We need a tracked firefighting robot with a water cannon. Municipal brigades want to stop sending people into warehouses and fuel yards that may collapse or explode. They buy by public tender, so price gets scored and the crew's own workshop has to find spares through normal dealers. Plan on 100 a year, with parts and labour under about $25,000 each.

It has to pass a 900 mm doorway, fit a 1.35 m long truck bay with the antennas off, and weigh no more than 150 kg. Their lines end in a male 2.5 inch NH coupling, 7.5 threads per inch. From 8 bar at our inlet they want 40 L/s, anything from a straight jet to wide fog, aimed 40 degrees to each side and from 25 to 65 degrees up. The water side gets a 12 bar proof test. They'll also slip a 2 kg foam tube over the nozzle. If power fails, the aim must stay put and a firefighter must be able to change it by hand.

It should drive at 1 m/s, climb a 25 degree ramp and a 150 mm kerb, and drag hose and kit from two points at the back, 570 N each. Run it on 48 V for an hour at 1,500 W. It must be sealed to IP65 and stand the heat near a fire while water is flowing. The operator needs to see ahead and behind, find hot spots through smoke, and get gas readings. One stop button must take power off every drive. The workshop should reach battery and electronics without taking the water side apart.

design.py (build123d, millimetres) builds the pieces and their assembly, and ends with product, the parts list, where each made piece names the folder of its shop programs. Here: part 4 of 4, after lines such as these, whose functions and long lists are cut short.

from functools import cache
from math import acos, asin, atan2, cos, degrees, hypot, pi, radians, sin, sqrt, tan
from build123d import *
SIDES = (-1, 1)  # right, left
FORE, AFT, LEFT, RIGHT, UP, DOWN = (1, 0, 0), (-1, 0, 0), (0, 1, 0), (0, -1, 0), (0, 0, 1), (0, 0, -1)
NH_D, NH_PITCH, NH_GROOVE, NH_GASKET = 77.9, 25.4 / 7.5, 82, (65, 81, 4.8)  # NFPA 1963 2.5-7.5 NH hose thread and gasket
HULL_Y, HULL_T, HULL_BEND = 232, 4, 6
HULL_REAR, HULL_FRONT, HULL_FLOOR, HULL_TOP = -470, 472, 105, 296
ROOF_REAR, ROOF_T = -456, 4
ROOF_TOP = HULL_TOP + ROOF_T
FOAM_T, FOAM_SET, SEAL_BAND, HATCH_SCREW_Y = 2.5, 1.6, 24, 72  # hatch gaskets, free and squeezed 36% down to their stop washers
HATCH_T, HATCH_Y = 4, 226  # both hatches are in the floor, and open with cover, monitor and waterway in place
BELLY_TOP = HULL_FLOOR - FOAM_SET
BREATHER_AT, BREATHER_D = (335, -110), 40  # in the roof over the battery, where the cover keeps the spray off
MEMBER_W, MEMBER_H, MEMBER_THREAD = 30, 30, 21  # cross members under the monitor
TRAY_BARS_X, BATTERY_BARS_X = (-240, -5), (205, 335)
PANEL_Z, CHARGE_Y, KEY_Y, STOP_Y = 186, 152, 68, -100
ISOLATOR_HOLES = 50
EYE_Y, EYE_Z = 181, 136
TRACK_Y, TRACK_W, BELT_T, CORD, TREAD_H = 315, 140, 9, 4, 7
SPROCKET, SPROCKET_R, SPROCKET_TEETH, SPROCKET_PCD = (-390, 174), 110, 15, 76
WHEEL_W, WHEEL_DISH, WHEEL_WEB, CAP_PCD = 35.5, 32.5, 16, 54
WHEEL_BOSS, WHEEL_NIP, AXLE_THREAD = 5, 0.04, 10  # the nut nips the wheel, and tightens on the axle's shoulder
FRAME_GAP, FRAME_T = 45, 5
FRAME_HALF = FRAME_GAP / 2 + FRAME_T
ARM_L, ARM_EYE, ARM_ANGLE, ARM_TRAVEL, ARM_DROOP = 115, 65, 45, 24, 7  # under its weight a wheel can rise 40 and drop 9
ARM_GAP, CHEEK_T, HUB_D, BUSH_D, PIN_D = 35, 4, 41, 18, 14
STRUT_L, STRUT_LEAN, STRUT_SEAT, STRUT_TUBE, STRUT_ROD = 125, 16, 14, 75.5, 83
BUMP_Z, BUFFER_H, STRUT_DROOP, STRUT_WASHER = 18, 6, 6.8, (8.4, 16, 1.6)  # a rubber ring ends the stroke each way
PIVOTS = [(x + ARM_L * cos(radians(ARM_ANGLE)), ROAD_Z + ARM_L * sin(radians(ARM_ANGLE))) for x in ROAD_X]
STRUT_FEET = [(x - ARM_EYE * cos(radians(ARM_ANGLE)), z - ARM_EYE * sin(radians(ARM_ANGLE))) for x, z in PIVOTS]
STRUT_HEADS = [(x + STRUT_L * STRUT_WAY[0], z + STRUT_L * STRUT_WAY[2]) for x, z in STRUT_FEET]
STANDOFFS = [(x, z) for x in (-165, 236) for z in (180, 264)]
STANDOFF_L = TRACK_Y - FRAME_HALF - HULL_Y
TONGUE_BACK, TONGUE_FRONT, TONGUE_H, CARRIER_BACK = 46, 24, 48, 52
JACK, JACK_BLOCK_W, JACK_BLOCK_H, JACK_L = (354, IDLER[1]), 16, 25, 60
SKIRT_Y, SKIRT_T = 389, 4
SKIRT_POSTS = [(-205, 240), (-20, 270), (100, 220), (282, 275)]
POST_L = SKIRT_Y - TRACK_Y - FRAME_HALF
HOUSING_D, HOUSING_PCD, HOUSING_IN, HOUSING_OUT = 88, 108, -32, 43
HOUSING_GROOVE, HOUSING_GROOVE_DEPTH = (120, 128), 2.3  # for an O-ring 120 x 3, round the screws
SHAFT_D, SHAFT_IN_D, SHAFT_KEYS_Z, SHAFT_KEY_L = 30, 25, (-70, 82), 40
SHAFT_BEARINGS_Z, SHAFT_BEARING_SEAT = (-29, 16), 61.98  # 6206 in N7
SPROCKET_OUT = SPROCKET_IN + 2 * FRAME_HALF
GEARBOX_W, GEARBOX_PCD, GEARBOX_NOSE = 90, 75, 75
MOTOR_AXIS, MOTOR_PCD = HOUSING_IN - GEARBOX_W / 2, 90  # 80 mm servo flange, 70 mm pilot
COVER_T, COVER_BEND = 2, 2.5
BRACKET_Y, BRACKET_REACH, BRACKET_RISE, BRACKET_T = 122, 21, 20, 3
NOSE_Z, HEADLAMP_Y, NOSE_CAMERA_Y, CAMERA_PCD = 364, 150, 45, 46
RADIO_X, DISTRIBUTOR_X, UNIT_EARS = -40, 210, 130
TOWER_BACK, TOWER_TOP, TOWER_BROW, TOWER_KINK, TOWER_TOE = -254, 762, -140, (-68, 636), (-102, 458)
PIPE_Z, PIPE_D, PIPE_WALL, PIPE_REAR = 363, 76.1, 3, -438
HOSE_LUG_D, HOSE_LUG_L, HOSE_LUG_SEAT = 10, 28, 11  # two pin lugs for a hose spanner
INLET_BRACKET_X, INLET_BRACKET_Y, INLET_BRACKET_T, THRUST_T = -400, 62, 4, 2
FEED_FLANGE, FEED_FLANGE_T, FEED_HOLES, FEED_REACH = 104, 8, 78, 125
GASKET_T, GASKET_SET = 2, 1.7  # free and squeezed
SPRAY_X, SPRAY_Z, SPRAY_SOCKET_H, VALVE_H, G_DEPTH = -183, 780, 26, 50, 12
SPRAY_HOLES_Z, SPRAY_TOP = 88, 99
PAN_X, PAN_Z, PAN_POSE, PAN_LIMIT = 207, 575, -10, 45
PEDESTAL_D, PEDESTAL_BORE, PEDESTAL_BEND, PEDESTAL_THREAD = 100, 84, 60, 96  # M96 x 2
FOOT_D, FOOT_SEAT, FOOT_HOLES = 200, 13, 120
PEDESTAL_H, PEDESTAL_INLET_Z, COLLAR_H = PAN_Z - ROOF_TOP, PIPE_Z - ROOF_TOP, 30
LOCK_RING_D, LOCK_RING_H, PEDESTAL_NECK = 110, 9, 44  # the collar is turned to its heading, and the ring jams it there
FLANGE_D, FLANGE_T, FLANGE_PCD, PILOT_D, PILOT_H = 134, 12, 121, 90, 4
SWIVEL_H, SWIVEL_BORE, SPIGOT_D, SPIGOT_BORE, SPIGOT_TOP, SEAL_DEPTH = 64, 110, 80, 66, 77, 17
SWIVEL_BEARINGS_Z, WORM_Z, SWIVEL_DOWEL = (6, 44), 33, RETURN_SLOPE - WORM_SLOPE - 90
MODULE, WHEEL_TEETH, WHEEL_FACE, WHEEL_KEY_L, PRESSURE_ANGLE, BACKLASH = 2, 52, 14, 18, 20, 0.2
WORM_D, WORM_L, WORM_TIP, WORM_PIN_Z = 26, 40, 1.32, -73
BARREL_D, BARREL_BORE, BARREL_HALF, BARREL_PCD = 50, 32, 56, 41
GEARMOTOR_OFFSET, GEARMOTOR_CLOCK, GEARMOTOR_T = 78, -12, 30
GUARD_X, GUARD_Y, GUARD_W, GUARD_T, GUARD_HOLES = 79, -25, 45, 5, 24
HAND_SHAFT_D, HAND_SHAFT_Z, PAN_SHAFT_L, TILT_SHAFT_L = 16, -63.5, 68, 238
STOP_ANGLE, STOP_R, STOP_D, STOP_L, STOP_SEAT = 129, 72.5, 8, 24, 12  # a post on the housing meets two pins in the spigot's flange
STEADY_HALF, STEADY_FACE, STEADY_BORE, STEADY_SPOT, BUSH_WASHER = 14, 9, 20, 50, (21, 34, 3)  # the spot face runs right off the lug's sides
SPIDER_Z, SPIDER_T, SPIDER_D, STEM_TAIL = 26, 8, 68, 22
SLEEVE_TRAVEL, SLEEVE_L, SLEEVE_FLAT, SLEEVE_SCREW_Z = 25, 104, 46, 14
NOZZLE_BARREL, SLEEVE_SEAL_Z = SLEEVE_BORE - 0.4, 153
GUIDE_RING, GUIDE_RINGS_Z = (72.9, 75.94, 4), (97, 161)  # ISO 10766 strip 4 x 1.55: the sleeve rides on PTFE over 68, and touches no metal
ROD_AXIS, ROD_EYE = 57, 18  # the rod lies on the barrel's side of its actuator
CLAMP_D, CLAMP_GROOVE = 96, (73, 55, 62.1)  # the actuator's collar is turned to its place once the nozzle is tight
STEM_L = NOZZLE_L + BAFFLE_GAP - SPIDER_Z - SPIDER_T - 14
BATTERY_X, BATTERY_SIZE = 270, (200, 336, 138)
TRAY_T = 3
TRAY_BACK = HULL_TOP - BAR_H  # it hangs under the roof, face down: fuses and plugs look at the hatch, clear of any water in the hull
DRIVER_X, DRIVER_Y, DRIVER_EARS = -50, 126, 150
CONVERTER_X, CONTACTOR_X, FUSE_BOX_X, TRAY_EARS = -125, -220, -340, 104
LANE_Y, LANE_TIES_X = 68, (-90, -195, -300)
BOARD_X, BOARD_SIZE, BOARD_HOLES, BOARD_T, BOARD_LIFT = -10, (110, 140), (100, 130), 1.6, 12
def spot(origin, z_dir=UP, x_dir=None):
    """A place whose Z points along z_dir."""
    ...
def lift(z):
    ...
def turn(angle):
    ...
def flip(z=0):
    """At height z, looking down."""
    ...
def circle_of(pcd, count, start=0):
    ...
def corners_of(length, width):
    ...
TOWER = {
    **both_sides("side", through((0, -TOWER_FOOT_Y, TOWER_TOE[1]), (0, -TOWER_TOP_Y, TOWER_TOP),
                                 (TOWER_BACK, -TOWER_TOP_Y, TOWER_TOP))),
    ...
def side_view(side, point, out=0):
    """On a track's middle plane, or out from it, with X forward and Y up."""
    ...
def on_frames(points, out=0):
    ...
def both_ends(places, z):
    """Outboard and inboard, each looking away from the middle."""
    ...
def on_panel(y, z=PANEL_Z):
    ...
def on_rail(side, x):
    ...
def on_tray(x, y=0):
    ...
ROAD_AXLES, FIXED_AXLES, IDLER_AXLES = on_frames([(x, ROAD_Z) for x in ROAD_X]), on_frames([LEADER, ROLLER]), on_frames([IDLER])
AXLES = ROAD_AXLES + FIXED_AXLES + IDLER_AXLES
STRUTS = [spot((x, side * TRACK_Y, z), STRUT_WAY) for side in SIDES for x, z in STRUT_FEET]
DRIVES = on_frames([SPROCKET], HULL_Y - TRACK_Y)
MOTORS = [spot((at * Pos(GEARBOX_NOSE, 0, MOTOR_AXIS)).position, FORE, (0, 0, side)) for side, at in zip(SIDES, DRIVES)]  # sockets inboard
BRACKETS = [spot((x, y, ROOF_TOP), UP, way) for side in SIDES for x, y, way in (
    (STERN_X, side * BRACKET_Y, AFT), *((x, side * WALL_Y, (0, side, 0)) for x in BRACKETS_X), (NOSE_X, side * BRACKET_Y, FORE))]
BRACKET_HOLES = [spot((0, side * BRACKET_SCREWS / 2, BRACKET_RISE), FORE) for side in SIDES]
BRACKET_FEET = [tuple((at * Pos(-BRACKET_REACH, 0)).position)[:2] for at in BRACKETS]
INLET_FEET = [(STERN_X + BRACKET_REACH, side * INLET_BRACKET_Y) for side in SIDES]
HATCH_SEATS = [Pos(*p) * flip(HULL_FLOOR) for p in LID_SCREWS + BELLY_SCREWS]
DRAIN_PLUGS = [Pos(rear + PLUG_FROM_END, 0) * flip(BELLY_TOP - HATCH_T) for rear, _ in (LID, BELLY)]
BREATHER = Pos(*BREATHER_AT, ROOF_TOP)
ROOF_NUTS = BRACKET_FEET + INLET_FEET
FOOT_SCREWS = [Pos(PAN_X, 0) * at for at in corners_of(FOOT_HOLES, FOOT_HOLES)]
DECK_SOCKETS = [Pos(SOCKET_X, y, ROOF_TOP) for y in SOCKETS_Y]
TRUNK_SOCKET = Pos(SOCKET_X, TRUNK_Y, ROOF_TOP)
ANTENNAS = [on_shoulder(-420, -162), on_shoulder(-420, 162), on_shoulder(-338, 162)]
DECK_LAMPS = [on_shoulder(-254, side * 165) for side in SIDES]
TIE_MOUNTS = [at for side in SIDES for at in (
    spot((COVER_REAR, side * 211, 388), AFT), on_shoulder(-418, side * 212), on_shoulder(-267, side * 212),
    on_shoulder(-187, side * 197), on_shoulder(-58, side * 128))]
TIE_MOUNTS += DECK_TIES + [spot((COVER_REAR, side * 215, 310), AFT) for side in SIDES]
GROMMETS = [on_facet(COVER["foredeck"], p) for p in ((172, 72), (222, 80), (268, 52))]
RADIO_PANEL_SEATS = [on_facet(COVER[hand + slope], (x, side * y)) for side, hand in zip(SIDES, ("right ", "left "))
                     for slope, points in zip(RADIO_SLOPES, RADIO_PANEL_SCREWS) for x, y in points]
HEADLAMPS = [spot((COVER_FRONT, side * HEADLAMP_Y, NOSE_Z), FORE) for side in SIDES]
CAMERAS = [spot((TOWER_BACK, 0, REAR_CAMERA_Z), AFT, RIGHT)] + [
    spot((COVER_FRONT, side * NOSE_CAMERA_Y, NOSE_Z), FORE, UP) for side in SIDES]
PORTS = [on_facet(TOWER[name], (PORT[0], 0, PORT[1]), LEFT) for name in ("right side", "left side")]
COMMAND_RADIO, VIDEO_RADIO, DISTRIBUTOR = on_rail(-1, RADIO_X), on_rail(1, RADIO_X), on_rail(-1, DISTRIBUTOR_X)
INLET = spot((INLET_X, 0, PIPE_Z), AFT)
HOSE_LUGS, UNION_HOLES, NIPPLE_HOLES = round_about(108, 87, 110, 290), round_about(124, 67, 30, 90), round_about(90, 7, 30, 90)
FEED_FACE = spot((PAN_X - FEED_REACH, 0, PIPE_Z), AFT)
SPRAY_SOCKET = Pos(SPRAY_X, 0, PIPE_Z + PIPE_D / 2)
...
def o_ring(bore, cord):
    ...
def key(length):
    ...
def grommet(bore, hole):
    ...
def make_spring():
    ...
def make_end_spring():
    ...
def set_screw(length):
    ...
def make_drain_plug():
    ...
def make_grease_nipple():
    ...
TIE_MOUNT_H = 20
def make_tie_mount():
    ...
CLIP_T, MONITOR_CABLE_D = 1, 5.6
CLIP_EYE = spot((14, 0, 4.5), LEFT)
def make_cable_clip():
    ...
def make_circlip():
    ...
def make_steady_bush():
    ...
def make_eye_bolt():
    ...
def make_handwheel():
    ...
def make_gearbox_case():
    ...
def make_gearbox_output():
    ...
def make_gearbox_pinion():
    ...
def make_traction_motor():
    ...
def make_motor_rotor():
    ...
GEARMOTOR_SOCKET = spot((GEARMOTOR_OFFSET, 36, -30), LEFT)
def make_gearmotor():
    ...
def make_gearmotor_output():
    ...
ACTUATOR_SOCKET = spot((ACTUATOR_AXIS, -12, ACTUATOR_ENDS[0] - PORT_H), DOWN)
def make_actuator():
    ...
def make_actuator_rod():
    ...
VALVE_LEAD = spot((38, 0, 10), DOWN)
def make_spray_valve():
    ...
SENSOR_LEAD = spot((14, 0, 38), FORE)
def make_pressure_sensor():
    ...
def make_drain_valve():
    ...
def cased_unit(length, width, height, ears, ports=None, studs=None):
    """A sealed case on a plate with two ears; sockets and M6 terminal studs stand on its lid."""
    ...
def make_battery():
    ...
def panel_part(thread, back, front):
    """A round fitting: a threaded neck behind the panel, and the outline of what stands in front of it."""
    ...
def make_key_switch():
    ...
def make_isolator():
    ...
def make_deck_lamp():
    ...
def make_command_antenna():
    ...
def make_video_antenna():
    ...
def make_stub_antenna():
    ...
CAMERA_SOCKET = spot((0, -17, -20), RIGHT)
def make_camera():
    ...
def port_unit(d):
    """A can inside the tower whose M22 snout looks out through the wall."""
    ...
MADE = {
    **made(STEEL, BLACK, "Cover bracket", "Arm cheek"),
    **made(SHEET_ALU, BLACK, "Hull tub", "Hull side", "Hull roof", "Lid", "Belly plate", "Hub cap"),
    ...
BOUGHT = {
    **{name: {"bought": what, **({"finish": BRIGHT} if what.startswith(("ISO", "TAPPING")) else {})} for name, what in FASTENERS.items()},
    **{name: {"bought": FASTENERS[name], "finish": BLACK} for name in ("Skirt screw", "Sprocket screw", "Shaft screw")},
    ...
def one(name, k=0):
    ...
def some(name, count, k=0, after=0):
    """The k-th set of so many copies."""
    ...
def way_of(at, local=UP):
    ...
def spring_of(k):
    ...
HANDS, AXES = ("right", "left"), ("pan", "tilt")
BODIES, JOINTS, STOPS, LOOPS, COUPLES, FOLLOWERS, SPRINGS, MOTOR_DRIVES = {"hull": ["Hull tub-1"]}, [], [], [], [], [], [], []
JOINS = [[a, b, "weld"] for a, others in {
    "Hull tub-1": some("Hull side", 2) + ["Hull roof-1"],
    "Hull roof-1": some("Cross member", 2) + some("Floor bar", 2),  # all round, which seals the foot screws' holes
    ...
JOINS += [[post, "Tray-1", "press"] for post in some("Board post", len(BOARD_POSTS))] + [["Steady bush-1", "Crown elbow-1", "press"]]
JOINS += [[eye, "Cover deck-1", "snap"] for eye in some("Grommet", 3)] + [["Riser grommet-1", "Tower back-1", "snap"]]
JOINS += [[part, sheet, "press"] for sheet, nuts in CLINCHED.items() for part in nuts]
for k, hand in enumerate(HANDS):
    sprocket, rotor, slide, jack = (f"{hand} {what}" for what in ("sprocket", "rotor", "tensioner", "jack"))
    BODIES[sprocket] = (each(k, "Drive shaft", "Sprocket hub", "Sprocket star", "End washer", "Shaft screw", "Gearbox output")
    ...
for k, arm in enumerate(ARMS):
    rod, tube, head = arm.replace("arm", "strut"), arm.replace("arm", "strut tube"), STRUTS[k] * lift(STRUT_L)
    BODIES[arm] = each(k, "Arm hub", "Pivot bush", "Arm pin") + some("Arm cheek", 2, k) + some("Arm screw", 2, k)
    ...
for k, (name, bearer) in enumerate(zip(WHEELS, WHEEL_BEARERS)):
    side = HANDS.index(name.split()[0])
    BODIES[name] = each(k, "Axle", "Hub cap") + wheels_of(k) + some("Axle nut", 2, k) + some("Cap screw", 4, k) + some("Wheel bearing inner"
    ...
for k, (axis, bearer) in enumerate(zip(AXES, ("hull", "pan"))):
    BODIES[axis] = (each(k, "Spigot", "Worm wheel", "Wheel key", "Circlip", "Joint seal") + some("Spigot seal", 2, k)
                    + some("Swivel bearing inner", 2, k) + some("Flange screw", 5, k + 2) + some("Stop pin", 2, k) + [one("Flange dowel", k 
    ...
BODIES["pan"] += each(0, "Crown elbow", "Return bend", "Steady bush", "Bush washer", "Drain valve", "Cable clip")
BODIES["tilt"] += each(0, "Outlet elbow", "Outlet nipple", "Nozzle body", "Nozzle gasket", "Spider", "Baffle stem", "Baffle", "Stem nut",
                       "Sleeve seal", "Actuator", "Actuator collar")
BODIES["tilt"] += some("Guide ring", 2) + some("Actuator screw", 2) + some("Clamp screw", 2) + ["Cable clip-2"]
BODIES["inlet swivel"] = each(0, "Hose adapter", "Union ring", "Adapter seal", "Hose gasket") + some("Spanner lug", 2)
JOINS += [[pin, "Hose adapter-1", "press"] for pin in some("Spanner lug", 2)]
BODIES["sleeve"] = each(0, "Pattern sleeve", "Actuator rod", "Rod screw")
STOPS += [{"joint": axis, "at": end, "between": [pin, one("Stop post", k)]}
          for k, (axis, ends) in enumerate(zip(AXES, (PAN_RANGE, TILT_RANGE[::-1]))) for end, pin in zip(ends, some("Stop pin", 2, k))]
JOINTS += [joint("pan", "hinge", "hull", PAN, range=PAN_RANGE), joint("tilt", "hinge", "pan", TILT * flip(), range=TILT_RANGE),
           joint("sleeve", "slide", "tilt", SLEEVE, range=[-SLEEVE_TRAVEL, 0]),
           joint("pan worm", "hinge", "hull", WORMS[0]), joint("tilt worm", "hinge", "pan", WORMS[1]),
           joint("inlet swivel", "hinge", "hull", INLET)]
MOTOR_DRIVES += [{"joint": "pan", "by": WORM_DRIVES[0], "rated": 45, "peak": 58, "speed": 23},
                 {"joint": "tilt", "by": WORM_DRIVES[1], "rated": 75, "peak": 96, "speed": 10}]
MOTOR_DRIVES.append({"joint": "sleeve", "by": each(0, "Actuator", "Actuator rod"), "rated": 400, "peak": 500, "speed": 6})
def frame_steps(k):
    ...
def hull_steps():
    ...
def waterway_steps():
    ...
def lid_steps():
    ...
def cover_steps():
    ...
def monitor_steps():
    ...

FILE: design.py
# ---------------------------------------------------------------- Wiring
# Rails
#   48 V, 50 A: battery > isolator > 50 A breaker > contactor > both traction drivers; back through the fuse box's minus bar; all AWG8
#   48 V, 5 A: 10 A auxiliary breaker > converter, which the key switch enables; 54.6 V, 10 A: charge socket > battery
#   24 V, 8 A: converter > control board, where it branches through self-resetting fuses: radios and gas detector 1.5 A,
#     lamps and sounder 1.1 A, spray valve 0.75 A, stop loop 0.5 A, pressure sensor and each position sensor 0.1 A;
#     and through the stop relay to the three H-bridges
#   5 V and 3.3 V, which stay on the control board; 12 V, 0.5 A from the video radio for the cameras
#   Breakers and branch fuses reset when the isolator is opened; the board's 8 A fuse is pulled from its holder through the lid
# Loads
#   traction motors, 25 A: their drivers, by the phase cables; encoders and brakes by the feedback cables; commands by CAN
#   pan and tilt motors, 2.5 A (3.2 A at most), nozzle actuator, 0.5 A, and their position sensors: H-bridges and 0-10 V inputs, by the deck sockets
#   spray valve, headlamps, deck lamps, sounder: low-side outputs; both radios and gas detector: RS-485, by the trunk
#   pressure sensor: 4-20 mA input, by the valve's deck socket
#   stop button: one contact opens the contactor's coil, so that the track drives die and their brakes close;
#     the other drops the stop relay, which takes the supply off pan, tilt and nozzle, and tells the processor

def plug(copy, by, at, **more):
    return {"on": copy, "by": by, "at": at.position, "out": way_of(at), "row": way_of(at, FORE), **more}


def sockets(copy, place, height, ports):
    """Gives the plug for a named socket on a cased unit."""
    return lambda name, by, **more: plug(copy, by, place * Pos(*ports[name][:2], height + PORT_H), keyed=f"labelled {name}", **more)


def lug(unit, name, out):
    at = TERMINALS[unit, name]
    return {"on": one(unit), "by": "ring M6", "at": at.position, "out": out, "row": way_of(at)}


def on_board(name):
    return {"board": "Control board-1", "ref": f"J{list(BOARD_PLUGS).index(name) + 1}", "keyed": f"labelled {name}"}


def on_battery(name, by):
    return plug("Battery-1", by, BATTERY * spot((-BATTERY_SIZE[0] / 2 - PORT_H, *BATTERY_PORTS[name][:2]), AFT))


def tie(k, bundle, along=AFT):
    return {"tie": one("Tie mount", k), "at": (TIE_SEATS[k] * lift(TIE_MOUNT_H + bundle / 2 + 0.3)).position, "along": along}


def pad(copy, at, along):
    """A bonded tie base."""
    return {"by": "glue", "on": copy, "at": at, "along": along}


def clip(k):
    eye = FLANGE_SEATS[CLIPPED[k]] * CLIP_EYE
    return {"by": one("Cable clip", k), "at": eye.position, "along": way_of(eye), "after": "@head"}


def harness(name, after, ends, runs, holds=None, **conductors):
    return {"name": name, "after": after, "ends": ends, "holds": holds or {}, "runs": runs, **conductors}


def strands(a, b, size, amps, **colours):
    """One wire for each net, from pin 1 onward."""
    return [[net.replace("P_", "+"), f"{a}.{k}", f"{b}.{k}", f"{size} {colour}", amps] for k, (net, colour) in enumerate(colours.items(), 1)]


CORE_COLOURS = ("brown", "white", "blue", "black", "grey", "pink", "violet", "orange")


def cable(kind, d, a, b, nets, *amps):
    """A cable wired pin to pin; the last current holds for the remaining cores."""
    return {"kind": kind, "d": d, "from": a, "to": b, "cores": [[net, str(k + 1), str(k + 1), CORE_COLOURS[k], amps[min(k, len(amps) - 1)]]
                                                                for k, net in enumerate(nets.split()) if net != "-"]}


def branch(kind, a, b, source, nets, amps):
    """A cable that takes some pins of a plug wired like one of the board's to a unit's pins 1 onward."""
    pins = BOARD_PLUGS[source][2].split()
    lead = cable(*kind, a, b, nets, amps)
    return {**lead, "cores": [[net, str(pins.index(net) + 1), *rest] for net, _, *rest in lead["cores"]]}


IN_HULL, ON_DECK, IN_COVER = "Floor screw-4", "Spray riser-1", "Unit screw-16"
converter = sockets("Converter-1", CONVERTER, CONVERTER_H, CONVERTER_PORTS)
drivers = [sockets(one("Traction driver", k), at, DRIVER_H, DRIVER_PORTS) for k, at in enumerate(DRIVERS)]
command = sockets("Command radio-1", COMMAND_RADIO, RADIO_H, COMMAND_PORTS)
video = sockets("Video radio-1", VIDEO_RADIO, RADIO_H, VIDEO_PORTS)
distributor = sockets("Distributor-1", DISTRIBUTOR, RADIO_H, DISTRIBUTOR_PORTS)
RIGHT_LANE, LEFT_LANE = len(TIE_MOUNTS), len(TIE_MOUNTS) + len(LANE_TIES_X)

HARNESSES = [
    harness("Battery loom", IN_HULL,  # its plugs are pulled through the lid before the battery is lowered
            {"battery": on_battery("power", "SB50"), "cells": on_battery("charge", "XT30"), "isolator": lug("Isolator", "in", LEFT),
             "minus": lug("Fuse box", "minus", LEFT), "enable": converter("enable", "Micro-Fit 2x1"),
             "charger": plug("Charge socket-1", "lead", on_panel(CHARGE_Y) * spot((0, 0, -18), FORE)),
             "key": plug("Key switch-1", "lead", on_panel(KEY_Y) * flip(-24))},
            [["battery", 165, "pad", 100, "t1", 108, "t2", 108, "t3", 88, (-355, 62, 245), "minus"], ["cells", 185, "pad"],
             ["t1", 140, (-130, 62, 230), (-127, 40, 210), "enable"],
             ["t3", 78, "fork", 110, (-415, 50, 190), "isolator"], ["fork", 100, "key"], ["fork", 155, (-430, 88, 210), (-450, 110, 192), "charger"]],
            {**{f"t{k + 1}": tie(LEFT_LANE + k, 12.5) for k in range(3)}, "fork": {"at": (-370, 80, 238), "along": (-2, 0, -1)},
             "pad": pad("Traction driver-2", (5, 74.5, 251), AFT)},
            wires=[["+48V", "battery.1", "isolator.1", "AWG8 silicone red", 50], ["0V", "battery.2", "minus.1", "AWG8 silicone black", 50],
                   *strands("charger", "cells", "AWG16 silicone", 10, CHARGE="red", CHARGE_0V="black"),
                   *strands("key", "enable", "AWG22", 0.1, KEY="orange", ENABLE="white")]),
    harness("Isolator link", IN_HULL, {"a": lug("Isolator", "out", UP), "b": lug("Fuse box", "in", AFT)},
            [["a", 73, "b"]], wires=strands("a", "b", "AWG8 silicone", 50, P_48V_ON="red")),
    harness("Fuse link", IN_HULL, {"a": lug("Fuse box", "out", FORE), "b": lug("Contactor", "in", AFT)},
            [["a", 63, "b"]], wires=strands("a", "b", "AWG8 silicone", 50, P_48V_FUSED="red")),
    harness("Stop loom", IN_HULL,
            {"board": on_board("safety"), "stop": plug("Stop button-1", "lead", on_panel(STOP_Y) * flip(-24) * turn(90)),
             "coil": sockets("Contactor-1", CONTACTOR, CONTACTOR_H, CONTACTOR_PORTS)("coil", "Micro-Fit 2x1"),
             "aux": sockets("Fuse box-1", FUSE_BOX, FUSE_BOX_H, FUSE_BOX_PORTS)("aux", "XT30"), "converter": converter("in", "XT30")},
            [["board", 110, (-51, -42, 233), (-60, -66, 255), "t1", 108, "t2", 108, "t3"], {"via": ["t3", 180, (-395, -90, 200), "stop"], "cover": "tape"},
             ["converter", 150, (-147, -30, 210), (-160, -66, 250), "t2"],
             ["t2", 160, (-238, -66, 230), (-238, -42, 187), "coil"], ["t3", 145, (-357, -68, 240), (-360, -48, 207), "aux"]],
            {f"t{k + 1}": tie(RIGHT_LANE + k, 7) for k in range(3)},
            wires=[["+24V_STOP", "board.1", "stop.1", "AWG20 red", 0.2], ["COIL_FEED", "stop.2", "coil.1", "AWG20 orange", 0.2],
                   ["COIL", "coil.2", "board.2", "AWG20 blue", 0.2], ["+24V_STOP", "board.3", "stop.3", "AWG20 red", 0.02],
                   ["STOP", "stop.4", "board.4", "AWG20 white", 0.02], *strands("aux", "converter", "AWG16 silicone", 5, P_48V_AUX="red", AUX_0V="black")]),
    harness("Board supply", IN_HULL, {"a": converter("out", "Mini-Fit 2x1"), "b": on_board("supply")},
            [["a", 125, (-80, 26, 207), "b"]], wires=strands("a", "b", "AWG16 silicone", 8, VIN="red", GND="black")),
    harness("CAN lead", IN_HULL, {"a": on_board("bus"), "b": drivers[1]("bus in", "Micro-Fit 2x2")},
            [{"via": ["a", 160, (-28, 60, 200), "b"], "cover": "twisted"}], wires=strands("a", "b", "AWG24", 0.05, CANH="yellow", CANL="green", GND="black")),
    harness("CAN link", IN_HULL, {"a": drivers[1]("bus out", "Micro-Fit 2x2"), "b": drivers[0]("bus in", "Micro-Fit 2x2")},
            [{"via": ["a", 350, (8, 110, 190), (8, -110, 190), "b"], "cover": "twisted"}],
            wires=strands("a", "b", "AWG24", 0.05, CANH="yellow", CANL="green", GND="black")),
]

for k, (hand, side) in enumerate(zip(HANDS, SIDES)):
    phases, feedback = (MOTORS[k] * spot((0, 46, z), LEFT) for z, _ in MOTOR_PORTS.values())
    HARNESSES += [
        harness(f"{hand.title()} driver supply", IN_HULL,
                {"driver": drivers[k]("supply", "XT90"), "plus": lug("Contactor", hand, (0, side, 0)), "minus": lug("Fuse box", hand, (1, side * 0.6, 0))},
                [["driver", 95, (-112, side * 112, 192), "fork", 82, "plus"], ["fork", 170, (-250, side * 75, 215), "minus"]],
                {"fork": {"at": (-160, side * 85, 207), "along": (-2, -side, 0)}},
                wires=[["+48V_DRIVE", "plus.1", "driver.1", "AWG8 silicone red", 25], ["0V", "minus.1", "driver.2", "AWG8 silicone black", 25]]),
        harness(f"{hand.title()} phases", IN_HULL, {"a": drivers[k]("phases", "MR60"), "b": plug(one("Traction motor", k), "MR60", phases)},
                [{"via": ["a", 290, (-85, side * 110, 150), (-190, side * 50, 140), "b"], "cover": "braid"}],
                wires=strands("a", "b", "AWG12 silicone", 25, U="brown", V="black", W="grey")),
        harness(f"{hand.title()} feedback", IN_HULL,
                {"a": drivers[k]("feedback", "Micro-Fit 2x3"), "b": plug(one("Traction motor", k), "Micro-Fit 2x3", feedback)},
                [["a", 230, (-45, side * 95, 178), (-120, side * 55, 170), "b"]],
                cables=[cable("6x0.14 screened cable", 5.2, "a", "b", "BRAKE+ BRAKE- ENCODER+ ENCODER- DATA+ DATA-", 0.5, 0.5, 0.1)])]

DECK_LINES = {"pan": 2.5, "tilt": 2.5, "nozzle": 0.5, "valve": 0.35, "trunk": 1}
for k, ((name, amps), at, length) in enumerate(zip(DECK_LINES.items(), DECK_SOCKETS + [TRUNK_SOCKET], (170, 175, 185, 135, 165))):
    nets = [net for net in BOARD_PLUGS[name][2].split() if net != "-"]
    HARNESSES.append(harness(f"{name.title()} socket leads", IN_HULL,
                             {"a": plug("Trunk socket-1" if name == "trunk" else one("Deck socket", k), "lead", at * flip(-12)), "b": on_board(name)},
                             [{"via": ["a", length, "b"], "cover": "braid"}], wires=strands("a", "b", "AWG20", amps, **dict(zip(nets, CORE_COLOURS)))))


def deck_plug(k):
    return plug(one("Deck socket", k), "M12 5", DECK_SOCKETS[k] * lift(14), keyed=f"labelled {list(DECK_LINES)[k]}")


def monitor_cable(k, after, unit, colour, run, **holds):
    """Plugged in on the deck, led through the cover as that is lowered, and plugged into its drive last."""
    name = list(DECK_LINES)[k]
    eye = {"by": one("Grommet", k), "at": (GROMMETS[k] * lift(-1)).position, "along": way_of(GROMMETS[k]), "after": "@cover"}
    return harness(f"{name.title()} cable", ON_DECK, {"deck": deck_plug(k), "unit": {**unit, "after": after}}, [["deck", *run, "unit"]], {"eye": eye, **holds},
                   cables=[cable(f"5x0.34 {colour} robot cable", MONITOR_CABLE_D, "deck", "unit", BOARD_PLUGS[name][2], DECK_LINES[name], DECK_LINES[name], 0.01)])


FAN_OUT = {"radio": 140, "lamp 1": 165, "gas": 150, "lamp 2": 175, "video": 165, "sounder": 185}
LAMP_CABLE, DATA_CABLE, COAX = ("2x0.25 cable", 3.8), ("4x0.25 cable", 4.4), {"kind": "coax RG316", "d": 2.5}
HARNESSES += [
    monitor_cable(0, "@pan base", plug("Pan gearmotor-1", "M8 5", GEARMOTORS[0] * GEARMOTOR_SOCKET), "white",
                  [140, "eye", 215, (160, 60, 495), (70, -5, 505)]),
    monitor_cable(1, "@head", plug("Tilt gearmotor-1", "M8 5", GEARMOTORS[1] * GEARMOTOR_SOCKET), "white",
                  [180, "eye", 560, (255, 70, 505), (280, -5, 495), (215, -90, 510), (205, -170, 590), (250, -178, 680), "clip", 145, (370, -215, 660)],
                  clip=clip(0)),
    monitor_cable(2, "@nozzle", plug("Actuator-1", "M8 5", NOZZLE * ACTUATOR_SOCKET), "black",
                  [260, (160, 140, 385), (240, 85, 385), "eye", 415, (300, 55, 520), (320, -20, 480), "clip", 215, (410, -45, 535), (375, 30, 545)],
                  clip=clip(1)),
    harness("Valve and sensor cables", ON_DECK,  # the plug has two cable outlets
            {"deck": deck_plug(3), "valve": plug("Spray valve-1", "lead", SPRAY_VALVE * VALVE_LEAD),
             "sensor": plug("Pressure sensor-1", "lead", SENSOR * SENSOR_LEAD)},
            [["deck", 180, (70, -75, 392), "t1", 150, (-125, -20, 408), "valve"], ["t1", 225, "sensor"]],
            {"t1": pad("Feed pipe-1", (-30, -29.5, PIPE_Z + 29.5), AFT)},
            cables=[branch(LAMP_CABLE, "deck", "valve", "valve", "+24V_VALVE VALVE", DECK_LINES["valve"]),
                    branch(LAMP_CABLE, "deck", "sensor", "valve", "+24V_SENSOR PRESSURE", 0.02)]),
    harness("Trunk", "@cover", {"deck": plug("Trunk socket-1", "M17 8", TRUNK_SOCKET * lift(14)), "box": distributor("trunk", "lead")},
            [["deck", 650, (135, -135, 410), (230, -150, 325), (330, -150, 340), (300, -80, 385), (195, -105, 385), "box"]],  # it stays plugged while the cover is hoisted
            cables=[cable("8x0.34 cable", 6.8, "deck", "box", BOARD_PLUGS["trunk"][2], 1, 1, 0.05, 0.05, 0.5, 0.1, 0.05, 0.65)]),
    harness("Cover loom", IN_COVER,
            {**{f"{name} out": distributor(name, "M8 8") for name in FAN_OUT},
             **{f"lamp {k + 1}": plug(one("Deck lamp", k), "lead", at * flip(-16)) for k, at in enumerate(DECK_LAMPS)},
             "radio": command("link", "M8 4"), "video": video("supply", "M8 4"),
             "gas": plug("Gas detector-1", "lead", PORTS[0] * spot((0, -21, -16), RIGHT)),
             "sounder": plug("Sounder-1", "lead", PORTS[1] * spot((0, 16, -16), LEFT))},
            [*([f"{name} out", length, "fan"] for name, length in FAN_OUT.items()),
             ["fan", 90, "ridge", 140, "right 1", 160, "right 2", 105, (-235, -178, 392), "lamp 1"], ["ridge", 175, (-5, -105, 400), "radio"],
             ["right 1", 285, (-140, -70, 420), (-160, -31, 455), "tower", 120, "gas"], ["tower", 150, "sounder"],
             ["ridge", 150, (10, -50, 455), "cross", 155, (0, 100, 445), "left 1", 160, "left 2", 105, (-235, 178, 392), "lamp 2"], ["cross", 175, "video"]],
            {"fan": pad("Cover deck-1", (150, -75, 456), AFT), "ridge": pad("Cover deck-1", (65, -90, 463), AFT),
             "cross": pad("Cover deck-1", (5, 20, 461.3), LEFT), "tower": pad("Tower side-1", (-150, -42.5, 560), UP),
             "right 1": tie(4, 9), "right 2": tie(3, 4), "left 1": tie(9, 4), "left 2": tie(8, 4)},
            cables=[*(branch(DATA_CABLE, f"{name} out", name, "trunk", "+24V_RADIO A GND B", amps)
                      for name, amps in (("radio", 0.15), ("gas", 0.05), ("video", 0.75))),
                    branch(LAMP_CABLE, "sounder out", "sounder", "trunk", "+24V_LAMPS SOUNDER", 0.05),
                    *(branch(LAMP_CABLE, f"lamp {k} out", f"lamp {k}", "trunk", "+24V_LAMPS LAMPS", 0.05) for k in (1, 2))]),
    *(harness(f"{HANDS[k].title()} headlamp lead", IN_COVER,
              {"a": distributor(f"headlamp {k + 1}", "M8 8"), "b": plug(one("Headlamp", k), "lead", HEADLAMPS[k] * flip(-30))}, [run], holds,
              cables=[branch(LAMP_CABLE, "a", "b", "trunk", "+24V_LAMPS HEADLAMPS", 0.25)])
      for k, (run, holds) in enumerate(((["a", 220, (290, -130, 360), "b"], None),
                                        (["a", 210, "pad", 220, "b"], {"pad": pad("Cover deck-1", (350, 0, 431.2), LEFT)})))),
    harness("Nose camera cables", IN_COVER,
            {"day": plug("Camera-2", "M8 4", CAMERAS[1] * CAMERA_SOCKET), "thermal": plug("Thermal camera-1", "M8 4", CAMERAS[2] * CAMERA_SOCKET),
             "in 2": video("camera 2", "M8 4"), "in 3": video("camera 3", "M8 4")},
            [["day", 340, (430, 22, 364), (340, 190, 372), "front", 135, "rear", 185, (35, 135, 358), "in 2"], ["thermal", 265, (420, 112, 375), "front"],
             ["rear", 185, (35, 135, 386), "in 3"]],
            {name: pad("Equipment rail-2", (on_rail(1, x) * lift(4)).position, AFT) for name, x in (("front", 250), ("rear", 120))},
            cables=[cable(*DATA_CABLE, a, b, "+12V GND VIDEO+ VIDEO-", 0.2) for a, b in (("day", "in 2"), ("thermal", "in 3"))]),
    harness("Rear camera cable", IN_COVER, {"a": plug("Camera-1", "M8 4", CAMERAS[0] * CAMERA_SOCKET), "b": video("camera 1", "M8 4")},
            [["a", 120, "pad", 350, (-215, 32, 450), (-170, 70, 410), (-70, 120, 390), "b"]], {"pad": pad("Tower side-2", (-225, 44.3, 550), DOWN)},
            cables=[cable(*DATA_CABLE, "a", "b", "+12V GND VIDEO+ VIDEO-", 0.2)]),
    harness("Command aerial lead", IN_COVER, {"a": command("aerial", "SMA"), "b": plug("Command antenna-1", "lead", ANTENNAS[0] * flip(-14))},
            [["a", 225, (-105, -155, 375), "t1", 190, (-395, -172, 380), "b"]], {"t1": tie(2, 2.5)}, cables=[{**COAX, "from": "a", "to": "b"}]),
    harness("Video aerial leads", IN_COVER,
            {"a1": video("aerial 1", "SMA"), "a2": video("aerial 2", "SMA"), "b1": plug("Video antenna-1", "lead", ANTENNAS[1] * flip(-14)),
             "b2": plug("Stub antenna-1", "lead", ANTENNAS[2] * flip(-14))},
            [["a1", 220, (-112, 155, 360), "t1", 195, (-395, 180, 378), "b1"], ["a2", 215, (-112, 155, 386), "t1", 120, (-322, 185, 388), "b2"]], {"t1": tie(7, 4.5)},
            cables=[{**COAX, "from": f"a{k}", "to": f"b{k}"} for k in (1, 2)]),
]


if __name__ == "__main__":
    @cache
    def part(make, *sizes):
        return make(*sizes)

    PIVOT_AT, FOOT_AT, JACK_AT = on_frames(PIVOTS), on_frames(STRUT_FEET), on_frames([JACK])
    PIN_AT, POST_AT = on_frames(PIVOTS + STRUT_HEADS), on_frames(SKIRT_POSTS)
    WALL_AT = on_frames(STANDOFFS, HULL_Y - TRACK_Y)
    PANEL_AT, EYE_AT = [on_panel(y) for y in (CHARGE_Y, KEY_Y, STOP_Y)], [on_panel(side * EYE_Y, EYE_Z) for side in SIDES]
    LEFT_TOWER_SIDE = Location(TOWER["left side"]) * flip(-COVER_T)
    PLATE_OUT, CHEEK_OUT = FRAME_HALF - FRAME_T / 2, (ARM_GAP + CHEEK_T) / 2
    STEM = NOZZLE * lift(SPIDER_Z + SPIDER_T)

    assembly = Compound(children=[
        Location() * make_hull_tub(),  # Hull tub-1
        *[spot((0, side * (HULL_Y - HULL_T / 2), 0), RIGHT) * part(make_hull_side) for side in SIDES],  # Hull side
        lift(HULL_TOP) * make_hull_roof(),  # Hull roof-1
        *[Pos(PAN_X + end * FOOT_HOLES / 2, 0, HULL_TOP - MEMBER_H) * part(make_cross_member) for end in SIDES],  # Cross member
        *[Pos(x, 0, z) * part(make_floor_bar) for row, z in ((TRAY_BARS_X, TRAY_BACK), (BATTERY_BARS_X, BELLY_TOP)) for x in row],  # Floor bar
        lift(BELLY_TOP + FOAM_SET / 2) * make_lid_gasket(),  # Lid gasket-1
        lift(BELLY_TOP - HATCH_T) * make_lid(),  # Lid-1
        lift(BELLY_TOP + FOAM_SET / 2) * make_belly_gasket(),  # Belly gasket-1
        lift(BELLY_TOP - HATCH_T) * make_belly_plate(),  # Belly plate-1
        *[at * ring(6.4, 12, FOAM_SET) for at in HATCH_SEATS],  # Stop washer
        *[at * lift(FOAM_SET + HATCH_T) * button_screw(6, 16) for at in HATCH_SEATS],  # Lid screw
        *[at * clinch_nut(6) for at in [Pos(*p) * flip(HULL_TOP) for p in ROOF_NUTS] + [at * flip(-HULL_T) for at in HATCH_SEATS]],  # Hull nut
        *[at * lift(BONDED_T) * part(make_drain_plug) for at in DRAIN_PLUGS],  # Drain plug
        BREATHER * panel_part(BREATHER_D, 12, [(50, 0), (50, 5), (44, 5), (44, 9), (50, 9), (50, 18, 2), (0, 18)]),  # Breather-1
        BREATHER * flip(-ROOF_T) * nut(BREATHER_D, 46, 6),  # Breather nut-1
        *[at * part(make_cover_bracket) for at in BRACKETS],  # Cover bracket
        *[at * hole * flip(-BRACKET_T) * clinch_nut(5) for at in BRACKETS for hole in BRACKET_HOLES],  # Bracket nut
        *[Pos(*p, ROOF_TOP + t) * cap_screw(6, 12) for feet, t in ((BRACKET_FEET, BRACKET_T), (INLET_FEET, INLET_BRACKET_T)) for p in feet],  # Bracket screw
        *[at * part(make_eye_bolt) for at in EYE_AT],  # Eye bolt
        *[at * ring(10.7, 16, BONDED_T) for at in [at * flip(-HULL_T) for at in WALL_AT + EYE_AT] + DRAIN_PLUGS],  # Bonded washer
        *[at * flip(-HULL_T - BONDED_T) * nut(10, 16, 8.4) for at in EYE_AT],  # Eye nut
        PANEL_AT[0] * panel_part(22, 16, [(38, 0), (38, 4), (32, 4), (32, 18, 2), (0, 18)]),  # Charge socket-1
        PANEL_AT[1] * make_key_switch(),  # Key switch-1
        PANEL_AT[2] * panel_part(22, 24, [(30, 0), (30, 8), (20, 8), (20, 18), (36, 18), (36, 30, 4), (0, 30)]),  # Stop button-1
        on_panel(0) * make_isolator(),  # Isolator-1
        *[on_panel(0) * at * lift(5) * button_screw(5, 12) for at in corners_of(ISOLATOR_HOLES, ISOLATOR_HOLES)],  # Isolator screw
        *[on_panel(0) * at * flip(-HULL_T) * clinch_nut(5) for at in corners_of(ISOLATOR_HOLES, ISOLATOR_HOLES)],  # Isolator nut
        *[at * panel_part(16, 12, [(20, 0), (20, 4), (12, 4), (12, 14), (0, 14)]) for at in DECK_SOCKETS],  # Deck socket
        TRUNK_SOCKET * panel_part(22, 12, [(28, 0), (28, 4), (17, 4), (17, 14), (0, 14)]),  # Trunk socket-1
        *[at * nut(22, 27, 4) for at in [at * flip(-HULL_T) for at in PANEL_AT] + [TRUNK_SOCKET * flip(-ROOF_T)]],  # Panel nut
        *[at * flip(-t) * nut(16, 19, 4) for places, t in ((DECK_SOCKETS, ROOF_T), (ANTENNAS + DECK_LAMPS, COVER_T)) for at in places],  # Small panel nut

        *[at * part(make_bearing_housing) for at in DRIVES],  # Bearing housing
        *[at * lift(HOUSING_GROOVE_DEPTH / 2) * o_ring(120, 3) for at in DRIVES],  # Housing seal
        *[at * hole * flip(-HULL_T) * cap_screw(8, 16) for at in DRIVES for hole in circle_of(HOUSING_PCD, 6)],  # Housing screw
        *[at * lift(z) * ring(42.6, 62, 16, 0.6) for at in DRIVES for z in SHAFT_BEARINGS_Z],  # Shaft bearing outer
        *[at * lift(z) * ring(SHAFT_D, 42.5, 16, 0.6) for at in DRIVES for z in SHAFT_BEARINGS_Z],  # Shaft bearing inner
        *[at * flip(HOUSING_OUT) * ring(41.4, 55, 7) for at in DRIVES],  # Shaft seal
        *[at * part(make_drive_shaft) for at in DRIVES],  # Drive shaft
        *[at * key_seat(d, z) * key(SHAFT_KEY_L) for at in DRIVES for d, z in zip((SHAFT_IN_D, SHAFT_D), SHAFT_KEYS_Z)],  # Shaft key
        *[at * part(make_gearbox_case) for at in DRIVES],  # Gearbox case
        *[at * part(make_gearbox_output) for at in DRIVES],  # Gearbox output
        *[at * part(make_gearbox_pinion) for at in MOTORS],  # Gearbox pinion
        *[at * hole * flip(HOUSING_IN - GEARBOX_W) * cap_screw(6, 100) for at in DRIVES for hole in circle_of(GEARBOX_PCD, 4, 45)],  # Gearbox screw
        *[at * part(make_traction_motor) for at in MOTORS],  # Traction motor
        *[at * part(make_motor_rotor) for at in MOTORS],  # Motor rotor
        *[at * hole * lift(10) * cap_screw(6, 20) for at in MOTORS for hole in circle_of(MOTOR_PCD, 4, 45)],  # Motor screw
        *[at * part(make_sprocket_hub) for at in DRIVES],  # Sprocket hub
        *[side_view(side, SPROCKET) * part(make_sprocket_star) for side in SIDES],  # Sprocket star
        *[side_view(side, SPROCKET) * hole * part(make_sprocket_sleeve) for side in SIDES for hole in circle_of(SPROCKET_PCD, 6)],  # Sprocket sleeve
        *[side_view(side, SPROCKET, out) * part(make_sprocket_disc) for side in SIDES for out in (PLATE_OUT, -PLATE_OUT)],  # Sprocket disc
        *[at * hole * lift(SPROCKET_OUT) * cap_screw(8, 65) for at in DRIVES for hole in circle_of(SPROCKET_PCD, 6)],  # Sprocket screw
        *[at * lift(SPROCKET_OUT) * part(make_end_washer) for at in DRIVES],  # End washer
        *[at * lift(SPROCKET_OUT + 4) * hex_bolt(10, 25) for at in DRIVES],  # Shaft screw

        *[at * lift(STANDOFF_L / 2) * part(make_standoff) for at in WALL_AT],  # Standoff
        *[at * flip(-HULL_T - BONDED_T) * cap_screw(10, 20) for at in WALL_AT],  # Standoff screw
        *[side_view(side, (0, 0), out) * part(make_frame_plate) for side in SIDES for out in (PLATE_OUT, -PLATE_OUT)],  # Frame plate
        *[at * part(make_frame_spacer) for at in on_frames(STANDOFFS)],  # Frame spacer
        *[at * cap_screw(10, 70) for at in on_frames(STANDOFFS, FRAME_HALF)],  # Frame screw
        *[at * part(make_frame_pin) for at in PIN_AT],  # Frame pin
        *[at * button_screw(8, 16) for at in both_ends(PIN_AT, FRAME_HALF)],  # Pin screw
        *[side_view(side, p, out) * turn(ARM_ANGLE) * part(make_arm_cheek) for side in SIDES for p in PIVOTS for out in (CHEEK_OUT, -CHEEK_OUT)],  # Arm cheek
        *[at * part(make_pivot_bush) for at in PIVOT_AT],  # Pivot bush
        *[at * part(make_arm_hub) for at in ROAD_AXLES],  # Arm hub
        *[at * part(make_arm_pin) for at in FOOT_AT],  # Arm pin
        *[at * button_screw(8, 16) for at in both_ends(FOOT_AT, ARM_GAP / 2 + CHEEK_T)],  # Arm screw
        *[at * part(make_strut_rod) for at in STRUTS],  # Strut rod
        *[at * lift(BUMP_Z) * ring(12, 21, BUFFER_H) for at in STRUTS],  # Bump ring
        *[at * lift(STRUT_SEAT) * part(make_spring) for k, at in enumerate(STRUTS) if spring_of(k).startswith("Spring")],  # Spring
        *[at * lift(STRUT_SEAT) * part(make_end_spring) for k, at in enumerate(STRUTS) if spring_of(k).startswith("End")],  # End spring
        *[at * lift(STRUT_ROD - BUFFER_H) * ring(11.5, 16, BUFFER_H) for at in STRUTS],  # Rebound ring
        *[at * lift(STRUT_ROD) * ring(*STRUT_WASHER) for at in STRUTS],  # Strut washer
        *[at * lift(STRUT_ROD + STRUT_WASHER[2]) * button_screw(8, 12) for at in STRUTS],  # Strut screw
        *[at * flip(STRUT_L) * part(make_strut_tube) for at in STRUTS],  # Strut tube
        *[at * part(make_frame_hub) for at in FIXED_AXLES],  # Frame hub
        *[at * part(make_idler_carrier) for at in IDLER_AXLES],  # Idler carrier
        *[at * part(make_jack_block) for at in JACK_AT],  # Jack block
        *[at * button_screw(8, 14) for at in both_ends(JACK_AT, FRAME_HALF)],  # Block screw

        *[at * spot((-CARRIER_BACK - JACK_L, 0, 0), AFT) * hex_bolt(10, JACK_L) for at in IDLER_AXLES],  # Jack screw
        *[at * spot((-JACK_BLOCK_W / 2, 0, 0), AFT) * nut(10, 16, 8.4) for at in JACK_AT],  # Jack nut
        *[at * ring(21.5, 35, 11) for at in both_ends(AXLES, FRAME_HALF - 11)],  # Wheel bearing outer
        *[at * ring(15, 21.4, 11) for at in both_ends(AXLES, FRAME_HALF - 11)],  # Wheel bearing inner
        *[at * part(make_axle) for at in AXLES],  # Axle
        *[at * part(make_road_wheel) for at in both_ends(ROAD_AXLES + FIXED_AXLES, FRAME_HALF)],  # Road wheel
        *[at * part(make_idler_wheel) for at in both_ends(IDLER_AXLES, FRAME_HALF)],  # Idler wheel
        *[at * nut(AXLE_THREAD, 15, 11, (22, 0, 2)) for at in both_ends(AXLES, FRAME_HALF + WHEEL_WEB)],  # Axle nut
        *[at * lift(FRAME_HALF + WHEEL_DISH) * part(make_hub_cap) for at in AXLES],  # Hub cap
        *[at * hole * lift(FRAME_HALF + WHEEL_DISH + 2) * tapping_screw(4.2, 13) for at in AXLES for hole in circle_of(CAP_PCD, 4, 20)],  # Cap screw
        *[side_view(side, (0, 0)) * part(make_track) for side in SIDES],  # Track
        *[side_view(side, (0, 0)) * part(make_track_cord) for side in SIDES],  # Track cord
        *[at * lift(FRAME_HALF + POST_L / 2) * part(make_skirt_post) for at in POST_AT],  # Skirt post
        *[at * flip(FRAME_GAP / 2) * button_screw(6, 16) for at in POST_AT],  # Post screw
        *[side_view(side, (0, 0), FRAME_HALF + POST_L + SKIRT_T / 2) * part(make_skirt) for side in SIDES],  # Skirt
        *[at * lift(FRAME_HALF + POST_L + SKIRT_T) * button_screw(6, 16) for at in POST_AT],  # Skirt screw

        BATTERY * make_battery(),  # Battery-1
        TRAY * make_tray(),  # Tray-1
        *[at * cap_screw(6, 12) for at in [on_tray(*p) for p in TRAY_SCREWS] + [Pos(*p, BATTERY.position.Z + 3) for p in BATTERY_SCREWS]],  # Floor screw
        *[at * flip(-TRAY_T) * clinch_nut(5) for at in TRAY_UNIT_SCREWS],  # Tray nut
        *[at * cased_unit(134, 90, DRIVER_H, DRIVER_EARS, DRIVER_PORTS) for at in DRIVERS],  # Traction driver
        CONVERTER * cased_unit(88, 74, CONVERTER_H, TRAY_EARS, CONVERTER_PORTS),  # Converter-1
        CONTACTOR * cased_unit(70, 62, CONTACTOR_H, TRAY_EARS, CONTACTOR_PORTS, CONTACTOR_STUDS),  # Contactor-1
        FUSE_BOX * cased_unit(88, 74, FUSE_BOX_H, TRAY_EARS, FUSE_BOX_PORTS, FUSE_BOX_STUDS),  # Fuse box-1
        *[at * lift(3) * cap_screw(5, 8) for at in TRAY_UNIT_SCREWS],  # Unit screw
        *[at * lift(1.5) * nut(6, 10, 5.2) for at in TERMINALS.values()],  # Terminal nut
        *[BOARD * at * lift(-BOARD_LIFT) * ring(3, 4.2, BOARD_LIFT) for at in BOARD_POSTS],  # Board post
        BOARD * make_control_board(),  # Control board-1
        *[BOARD * at * lift(BOARD_T) * cap_screw(3, 6) for at in BOARD_POSTS],  # Board screw

        Location() * make_cover_deck(),  # Cover deck-1
        Location() * make_right_cover_side(),  # Right cover side-1
        Location() * make_left_cover_side(),  # Left cover side-1
        Location() * make_right_radio_panel(),  # Right radio panel-1
        Location() * make_left_radio_panel(),  # Left radio panel-1
        *[at * flip(-COVER_T) * clinch_nut(5) for at in RADIO_PANEL_SEATS],  # Radio panel nut
        *[at * lift(COVER_T) * button_screw(5, 10) for at in RADIO_PANEL_SEATS],  # Radio panel screw
        Location() * make_tower_back(),  # Tower back-1
        Location() * make_tower_front(),  # Tower front-1
        *[at * part(make_tower_side) for at in (Location(TOWER["right side"]), LEFT_TOWER_SIDE)],  # Tower side
        *[on_rail(side, 0) * part(make_equipment_rail) for side in SIDES],  # Equipment rail
        *[at * hole * lift(COVER_T) * button_screw(5, 10) for at in BRACKETS for hole in BRACKET_HOLES],  # Cover screw
        COMMAND_RADIO * cased_unit(114, 56, RADIO_H, UNIT_EARS, COMMAND_PORTS),  # Command radio-1
        VIDEO_RADIO * cased_unit(114, 56, RADIO_H, UNIT_EARS, VIDEO_PORTS),  # Video radio-1
        DISTRIBUTOR * cased_unit(114, 56, RADIO_H, UNIT_EARS, DISTRIBUTOR_PORTS),  # Distributor-1
        *[at * Pos(end * UNIT_EARS / 2, 0, 3) * cap_screw(5, 8) for at in (COMMAND_RADIO, DISTRIBUTOR, VIDEO_RADIO) for end in SIDES],  # Unit screw
        ANTENNAS[0] * make_command_antenna(),  # Command antenna-1
        ANTENNAS[1] * make_video_antenna(),  # Video antenna-1
        ANTENNAS[2] * make_stub_antenna(),  # Stub antenna-1
        *[at * part(make_deck_lamp) for at in DECK_LAMPS],  # Deck lamp
        *[at * panel_part(40, 30, [(56, 0), (56, 8, 3), (44, 8), (42, 6), (0, 7)]) for at in HEADLAMPS],  # Headlamp
        *[at * flip(-COVER_T) * nut(40, 46, 6) for at in HEADLAMPS],  # Lamp nut
        *[at * part(make_camera) for at in CAMERAS[:2]],  # Camera
        CAMERAS[2] * part(make_camera),  # Thermal camera-1
        *[at * hole * lift(4) * button_screw(3, 8) for at in CAMERAS for hole in circle_of(CAMERA_PCD, 4, 45)],  # Camera screw
        *[at * hole * flip(-COVER_T) * clinch_nut(3) for at in CAMERAS for hole in circle_of(CAMERA_PCD, 4, 45)],  # Camera nut
        PORTS[0] * port_unit(42),  # Gas detector-1
        PORTS[1] * port_unit(32),  # Sounder-1
        *[at * ring(22, 28, 4) for at in PORTS],  # Port ring
        *[at * part(make_tie_mount) for at in TIE_SEATS],  # Tie mount
        *[at * tapping_screw(4.2, 13) for at in TIE_MOUNTS + [at * flip(-TRAY_T) for at in TRAY_TIES]],  # Tie screw
        *[at * grommet(6, 18) for at in GROMMETS],  # Grommet
        Pos(SPRAY_X, 0, TOWER_TOP) * grommet(22, 28),  # Riser grommet-1

        lift(PIPE_Z) * make_feed_pipe(),  # Feed pipe-1
        FEED_FACE * lift(GASKET_SET) * make_feed_flange(),  # Feed flange-1
        FEED_FACE * lift(GASKET_SET / 2) * make_feed_gasket(),  # Feed gasket-1
        *[FEED_FACE * at * lift(GASKET_SET + FEED_FLANGE_T) * cap_screw(8, 25) for at in corners_of(FEED_HOLES, FEED_HOLES)],  # Feed screw
        Pos(INLET_BRACKET_X, 0, ROOF_TOP) * make_inlet_bracket(),  # Inlet bracket-1
        INLET * make_inlet_boss(),  # Inlet boss-1
        INLET * make_inlet_nipple(),  # Inlet nipple-1
        INLET * lift(-2) * o_ring(76, 3),  # Nipple seal-1
        INLET * make_union_ring(),  # Union ring-1
        INLET * make_hose_adapter(),  # Hose adapter-1
        INLET * lift(60 - THRUST_T) * make_thrust_washer(),  # Thrust washer-1
        INLET * lift(92) * ring(*NH_GASKET),  # Hose gasket-1
        INLET * lift(57) * o_ring(67, 3),  # Adapter seal-1
        *[INLET * at * lift(-HOSE_LUG_SEAT) * ring(0, HOSE_LUG_D, HOSE_LUG_L, 1) for at in HOSE_LUGS],  # Spanner lug
        *[at * part(make_spray_socket) for at in (SPRAY_SOCKET, SENSOR_SOCKET)],  # Spray socket
        SENSOR * make_pressure_sensor(),  # Pressure sensor-1
        SPRAY_VALVE * make_spray_valve(),  # Spray valve-1
        RISER * make_spray_riser(),  # Spray riser-1
        SPRAY_HEAD * make_spray_body(),  # Spray body-1
        SPRAY_HEAD * lift(SPRAY_TOP) * make_spray_cap(),  # Spray cap-1
        SPRAY_HEAD * lift(SPRAY_TOP + 4) * cap_screw(6, 12),  # Spray screw-1

        Pos(PAN_X, 0, ROOF_TOP) * make_pedestal(),  # Pedestal-1
        *[at * lift(ROOF_TOP + FOOT_SEAT) * cap_screw(10, 35) for at in FOOT_SCREWS],  # Foot screw
        PAN * make_pedestal_collar(),  # Pedestal collar-1
        PAN * COLLAR_LOCK * lift((PEDESTAL_THREAD - FLANGE_D) / 2 - LOCK_DEPTH + 20) * set_screw(20),  # Collar screw-1
        PAN * lift(-COLLAR_H - LOCK_RING_H) * make_lock_ring(),  # Lock ring-1
        *[at * flip() * part(make_seal_liner) for at in SWIVELS],  # Seal liner
        *[at * part(make_swivel_housing) for at in SWIVELS],  # Swivel housing
        *[at * lift(z) * ring(91.1, SWIVEL_BORE, 16, 0.6) for at in SWIVELS for z in SWIVEL_BEARINGS_Z],  # Swivel bearing outer
        *[at * lift(z) * ring(SPIGOT_D, 91, 16, 0.6) for at in SWIVELS for z in SWIVEL_BEARINGS_Z],  # Swivel bearing inner
        *[at * part(make_spigot) for at in SPIGOTS],  # Spigot
        *[at * STOP_POST * lift(-STOP_SEAT) * ring(0, STOP_D, STOP_L, 0.8) for at in SWIVELS],  # Stop post
        *[at * pin * lift(-STOP_SEAT) * ring(0, STOP_D, STOP_L, 0.8) for at, pins in zip(SPIGOTS, STOP_PINS) for pin in pins],  # Stop pin
        *[at * GREASE_POINT * part(make_grease_nipple) for at in SWIVELS],  # Grease nipple
        *[at * lift(z) * o_ring(75, 3) for at in SPIGOTS for z in SPIGOT_SEALS_Z],  # Spigot seal
        *[at * lift(JOINT_SEAL_Z) * o_ring(84, 3) for at in SPIGOTS],  # Joint seal
        *[at * lift(CIRCLIP_Z) * part(make_circlip) for at in SPIGOTS],  # Circlip
        *[at * key_seat(SPIGOT_D, WORM_Z) * key(WHEEL_KEY_L) for at in SPIGOTS],  # Wheel key
        *[at * lift(WORM_Z) * part(make_worm_wheel) for at in SPIGOTS],  # Worm wheel
        *[FLANGE_SEATS[k] * part(make_cable_clip) for k in CLIPPED],  # Cable clip
        *[at * lift(CLIP_T if k in CLIPPED else 0) * cap_screw(6, 20) for k, at in enumerate(FLANGE_SEATS)],  # Flange screw
        *[at * turn(SWIVEL_DOWEL) * Pos(FLANGE_PCD / 2, 0, -8) * ring(0, 6, 16, 0.6) for at in SWIVELS],  # Flange dowel
        *[at * Pos(FLANGE_PCD / 2, 0, SPIGOT_TOP - 8) * ring(0, 6, 16, 0.6) for at in SPIGOTS],  # Flange dowel
        *[at * part(make_worm) for at in WORMS],  # Worm
        *[at * ring(18.5, BARREL_BORE, 10) for at in both_ends(BARRELS, 42)],  # Worm bearing outer
        *[at * ring(12, 18.4, 10) for at in both_ends(BARRELS, 42)],  # Worm bearing inner
        *[at * flip(-BARREL_HALF) * part(make_worm_cap) for at in BARRELS],  # Worm cap
        *[at * flip(-BARREL_HALF + 3) * ring(11.5, 24, 7) for at in BARRELS],  # Worm seal
        *[at * flip(-BARREL_HALF - 6) * hole * cap_screw(4, 16) for at in BARRELS for hole in BARREL_SCREWS],  # Worm cap screw
        GEARMOTORS[0] * part(make_gearmotor),  # Pan gearmotor-1
        GEARMOTORS[1] * part(make_gearmotor),  # Tilt gearmotor-1
        WORMS[0] * lift(BARREL_HALF) * part(make_gearmotor_output),  # Pan gearmotor output-1
        WORMS[1] * lift(BARREL_HALF) * part(make_gearmotor_output),  # Tilt gearmotor output-1
        *[at * hole * lift(GEARMOTOR_T) * cap_screw(4, 40) for at in GEARMOTORS for hole in BARREL_SCREWS],  # Gearmotor screw
        PAN * Pos(GUARD_X, GUARD_Y, SWIVEL_H) * make_motor_guard(),  # Motor guard-1
        *[PAN * hole * lift(GUARD_T) * cap_screw(5, 12) for hole in GUARD_SCREWS],  # Guard screw
        HAND_SHAFTS[0] * make_pan_hand_shaft(),  # Pan hand shaft-1
        HAND_SHAFTS[1] * make_tilt_hand_shaft(),  # Tilt hand shaft-1
        *[at * spot((-HAND_SHAFT_D / 2, 0, WORM_PIN_Z), FORE) * ring(1.8, 3, HAND_SHAFT_D) for at in WORMS],  # Shaft pin
        *[at * part(make_handwheel) for at in HANDWHEELS],  # Handwheel
        *[at * spot((-13, 0, -4), FORE) * ring(1.8, 3, 26) for at in HANDWHEELS],  # Handwheel pin
        CROWN_AT * make_crown_elbow(),  # Crown elbow-1
        CROWN_AT * STEADY_SEAT * ring(*BUSH_WASHER),  # Bush washer-1
        CROWN_AT * STEADY_SEAT * lift(BUSH_WASHER[2]) * make_steady_bush(),  # Steady bush-1
        RETURN_AT * make_return_bend(),  # Return bend-1
        RETURN_AT * DRAIN * make_drain_valve(),  # Drain valve-1
        OUTLET_AT * make_outlet_elbow(),  # Outlet elbow-1
        NIPPLE * make_outlet_nipple(),  # Outlet nipple-1
        NOZZLE * make_nozzle_body(),  # Nozzle body-1
        NOZZLE * lift(SPIDER_Z - 4.4) * ring(*NH_GASKET),  # Nozzle gasket-1
        NOZZLE * lift(SPIDER_Z) * make_spider(),  # Spider-1
        NOZZLE * flip(SPIDER_Z) * nut(10, 16, 8.4, (14, 8.4, 11.4)),  # Stem nut-1
        STEM * make_baffle_stem(),  # Baffle stem-1
        STEM * lift(STEM_L) * make_baffle(),  # Baffle-1
        NOZZLE * lift(SLEEVE_SEAL_Z) * o_ring(71, 3),  # Sleeve seal-1
        *[NOZZLE * lift(z) * ring(*GUIDE_RING) for z in GUIDE_RINGS_Z],  # Guide ring
        SLEEVE * make_pattern_sleeve(),  # Pattern sleeve-1
        NOZZLE * make_actuator_collar(),  # Actuator collar-1
        *[NOZZLE * at * lift((CLAMP_GROOVE[0] - CLAMP_D) / 2 + 10) * set_screw(10) for at in CLAMP_SCREWS],  # Clamp screw
        NOZZLE * make_actuator(),  # Actuator-1
        *[NOZZLE * at * lift(4) * cap_screw(5, 12) for at in ACTUATOR_SCREWS],  # Actuator screw
        SLEEVE * make_actuator_rod(),  # Actuator rod-1
        SLEEVE * spot((SLEEVE_FLAT + ROD_EYE, 0, SLEEVE_SCREW_Z), FORE) * cap_screw(6, 25),  # Rod screw-1
    ])

    product = {
        "name": "Tracked firefighting robot",
        "yearly": 100,
        "pieces": {**MADE, **BOUGHT},
        "bodies": BODIES,
        "joins": JOINS,
        "joints": JOINTS,
        "stops": STOPS,
        "loops": LOOPS,
        "couples": COUPLES,
        "followers": FOLLOWERS,
        "springs": SPRINGS,
        "bends": [[one("Track cord", k), idler] for k in range(2) for idler in some("Idler wheel", 2, k)],  # the idler takes up a slack track
        "drives": MOTOR_DRIVES,
        "tools": [{"on": "Pattern sleeve-1", "at": (SLEEVE * lift(SLEEVE_L)).position, "payload_kg": 2}],  # the plug-on foam tube
        "harnesses": HARNESSES,
        "order": hull_steps() + lid_steps() + frame_steps(0) + frame_steps(1) + waterway_steps() + cover_steps() + monitor_steps(),
        "show": [{"move": {"right sprocket": 240, "left sprocket": 240}, "seconds": 1.5},
                 {"move": {"pan": 53, "tilt": 20}, "seconds": 1.2},
                 {"move": {"pan": -33, "tilt": 51}, "seconds": 1.8},
                 {"move": {"sleeve": -SLEEVE_TRAVEL}, "seconds": 0.6},
                 {"move": {"pan": 0, "tilt": 0, "sleeve": 0}, "seconds": 1.2}],
        "spec": {"grams": 150000, "volts": 48, "watts": 1500, "ip": 65, "run_hours": 1, "size": [None, 785, None],
                 "loads": [{"in": "Return bend-1", "bar": 12}, {"on": "Nozzle body-1", "newtons": 1600, "way": -way_of(NOZZLE), "at": NOZZLE.position},
                           *({"on": one("Eye bolt", k), "newtons": 570, "way": AFT} for k in range(2))],  # proof pressure, recoil, towing
                 "flows": [{"of": "water", "bar": 8, "in": (INLET * lift(105)).position,
                            "out": (SLEEVE * lift(SLEEVE_L - 12)).position, "bore": 6}]},
    }
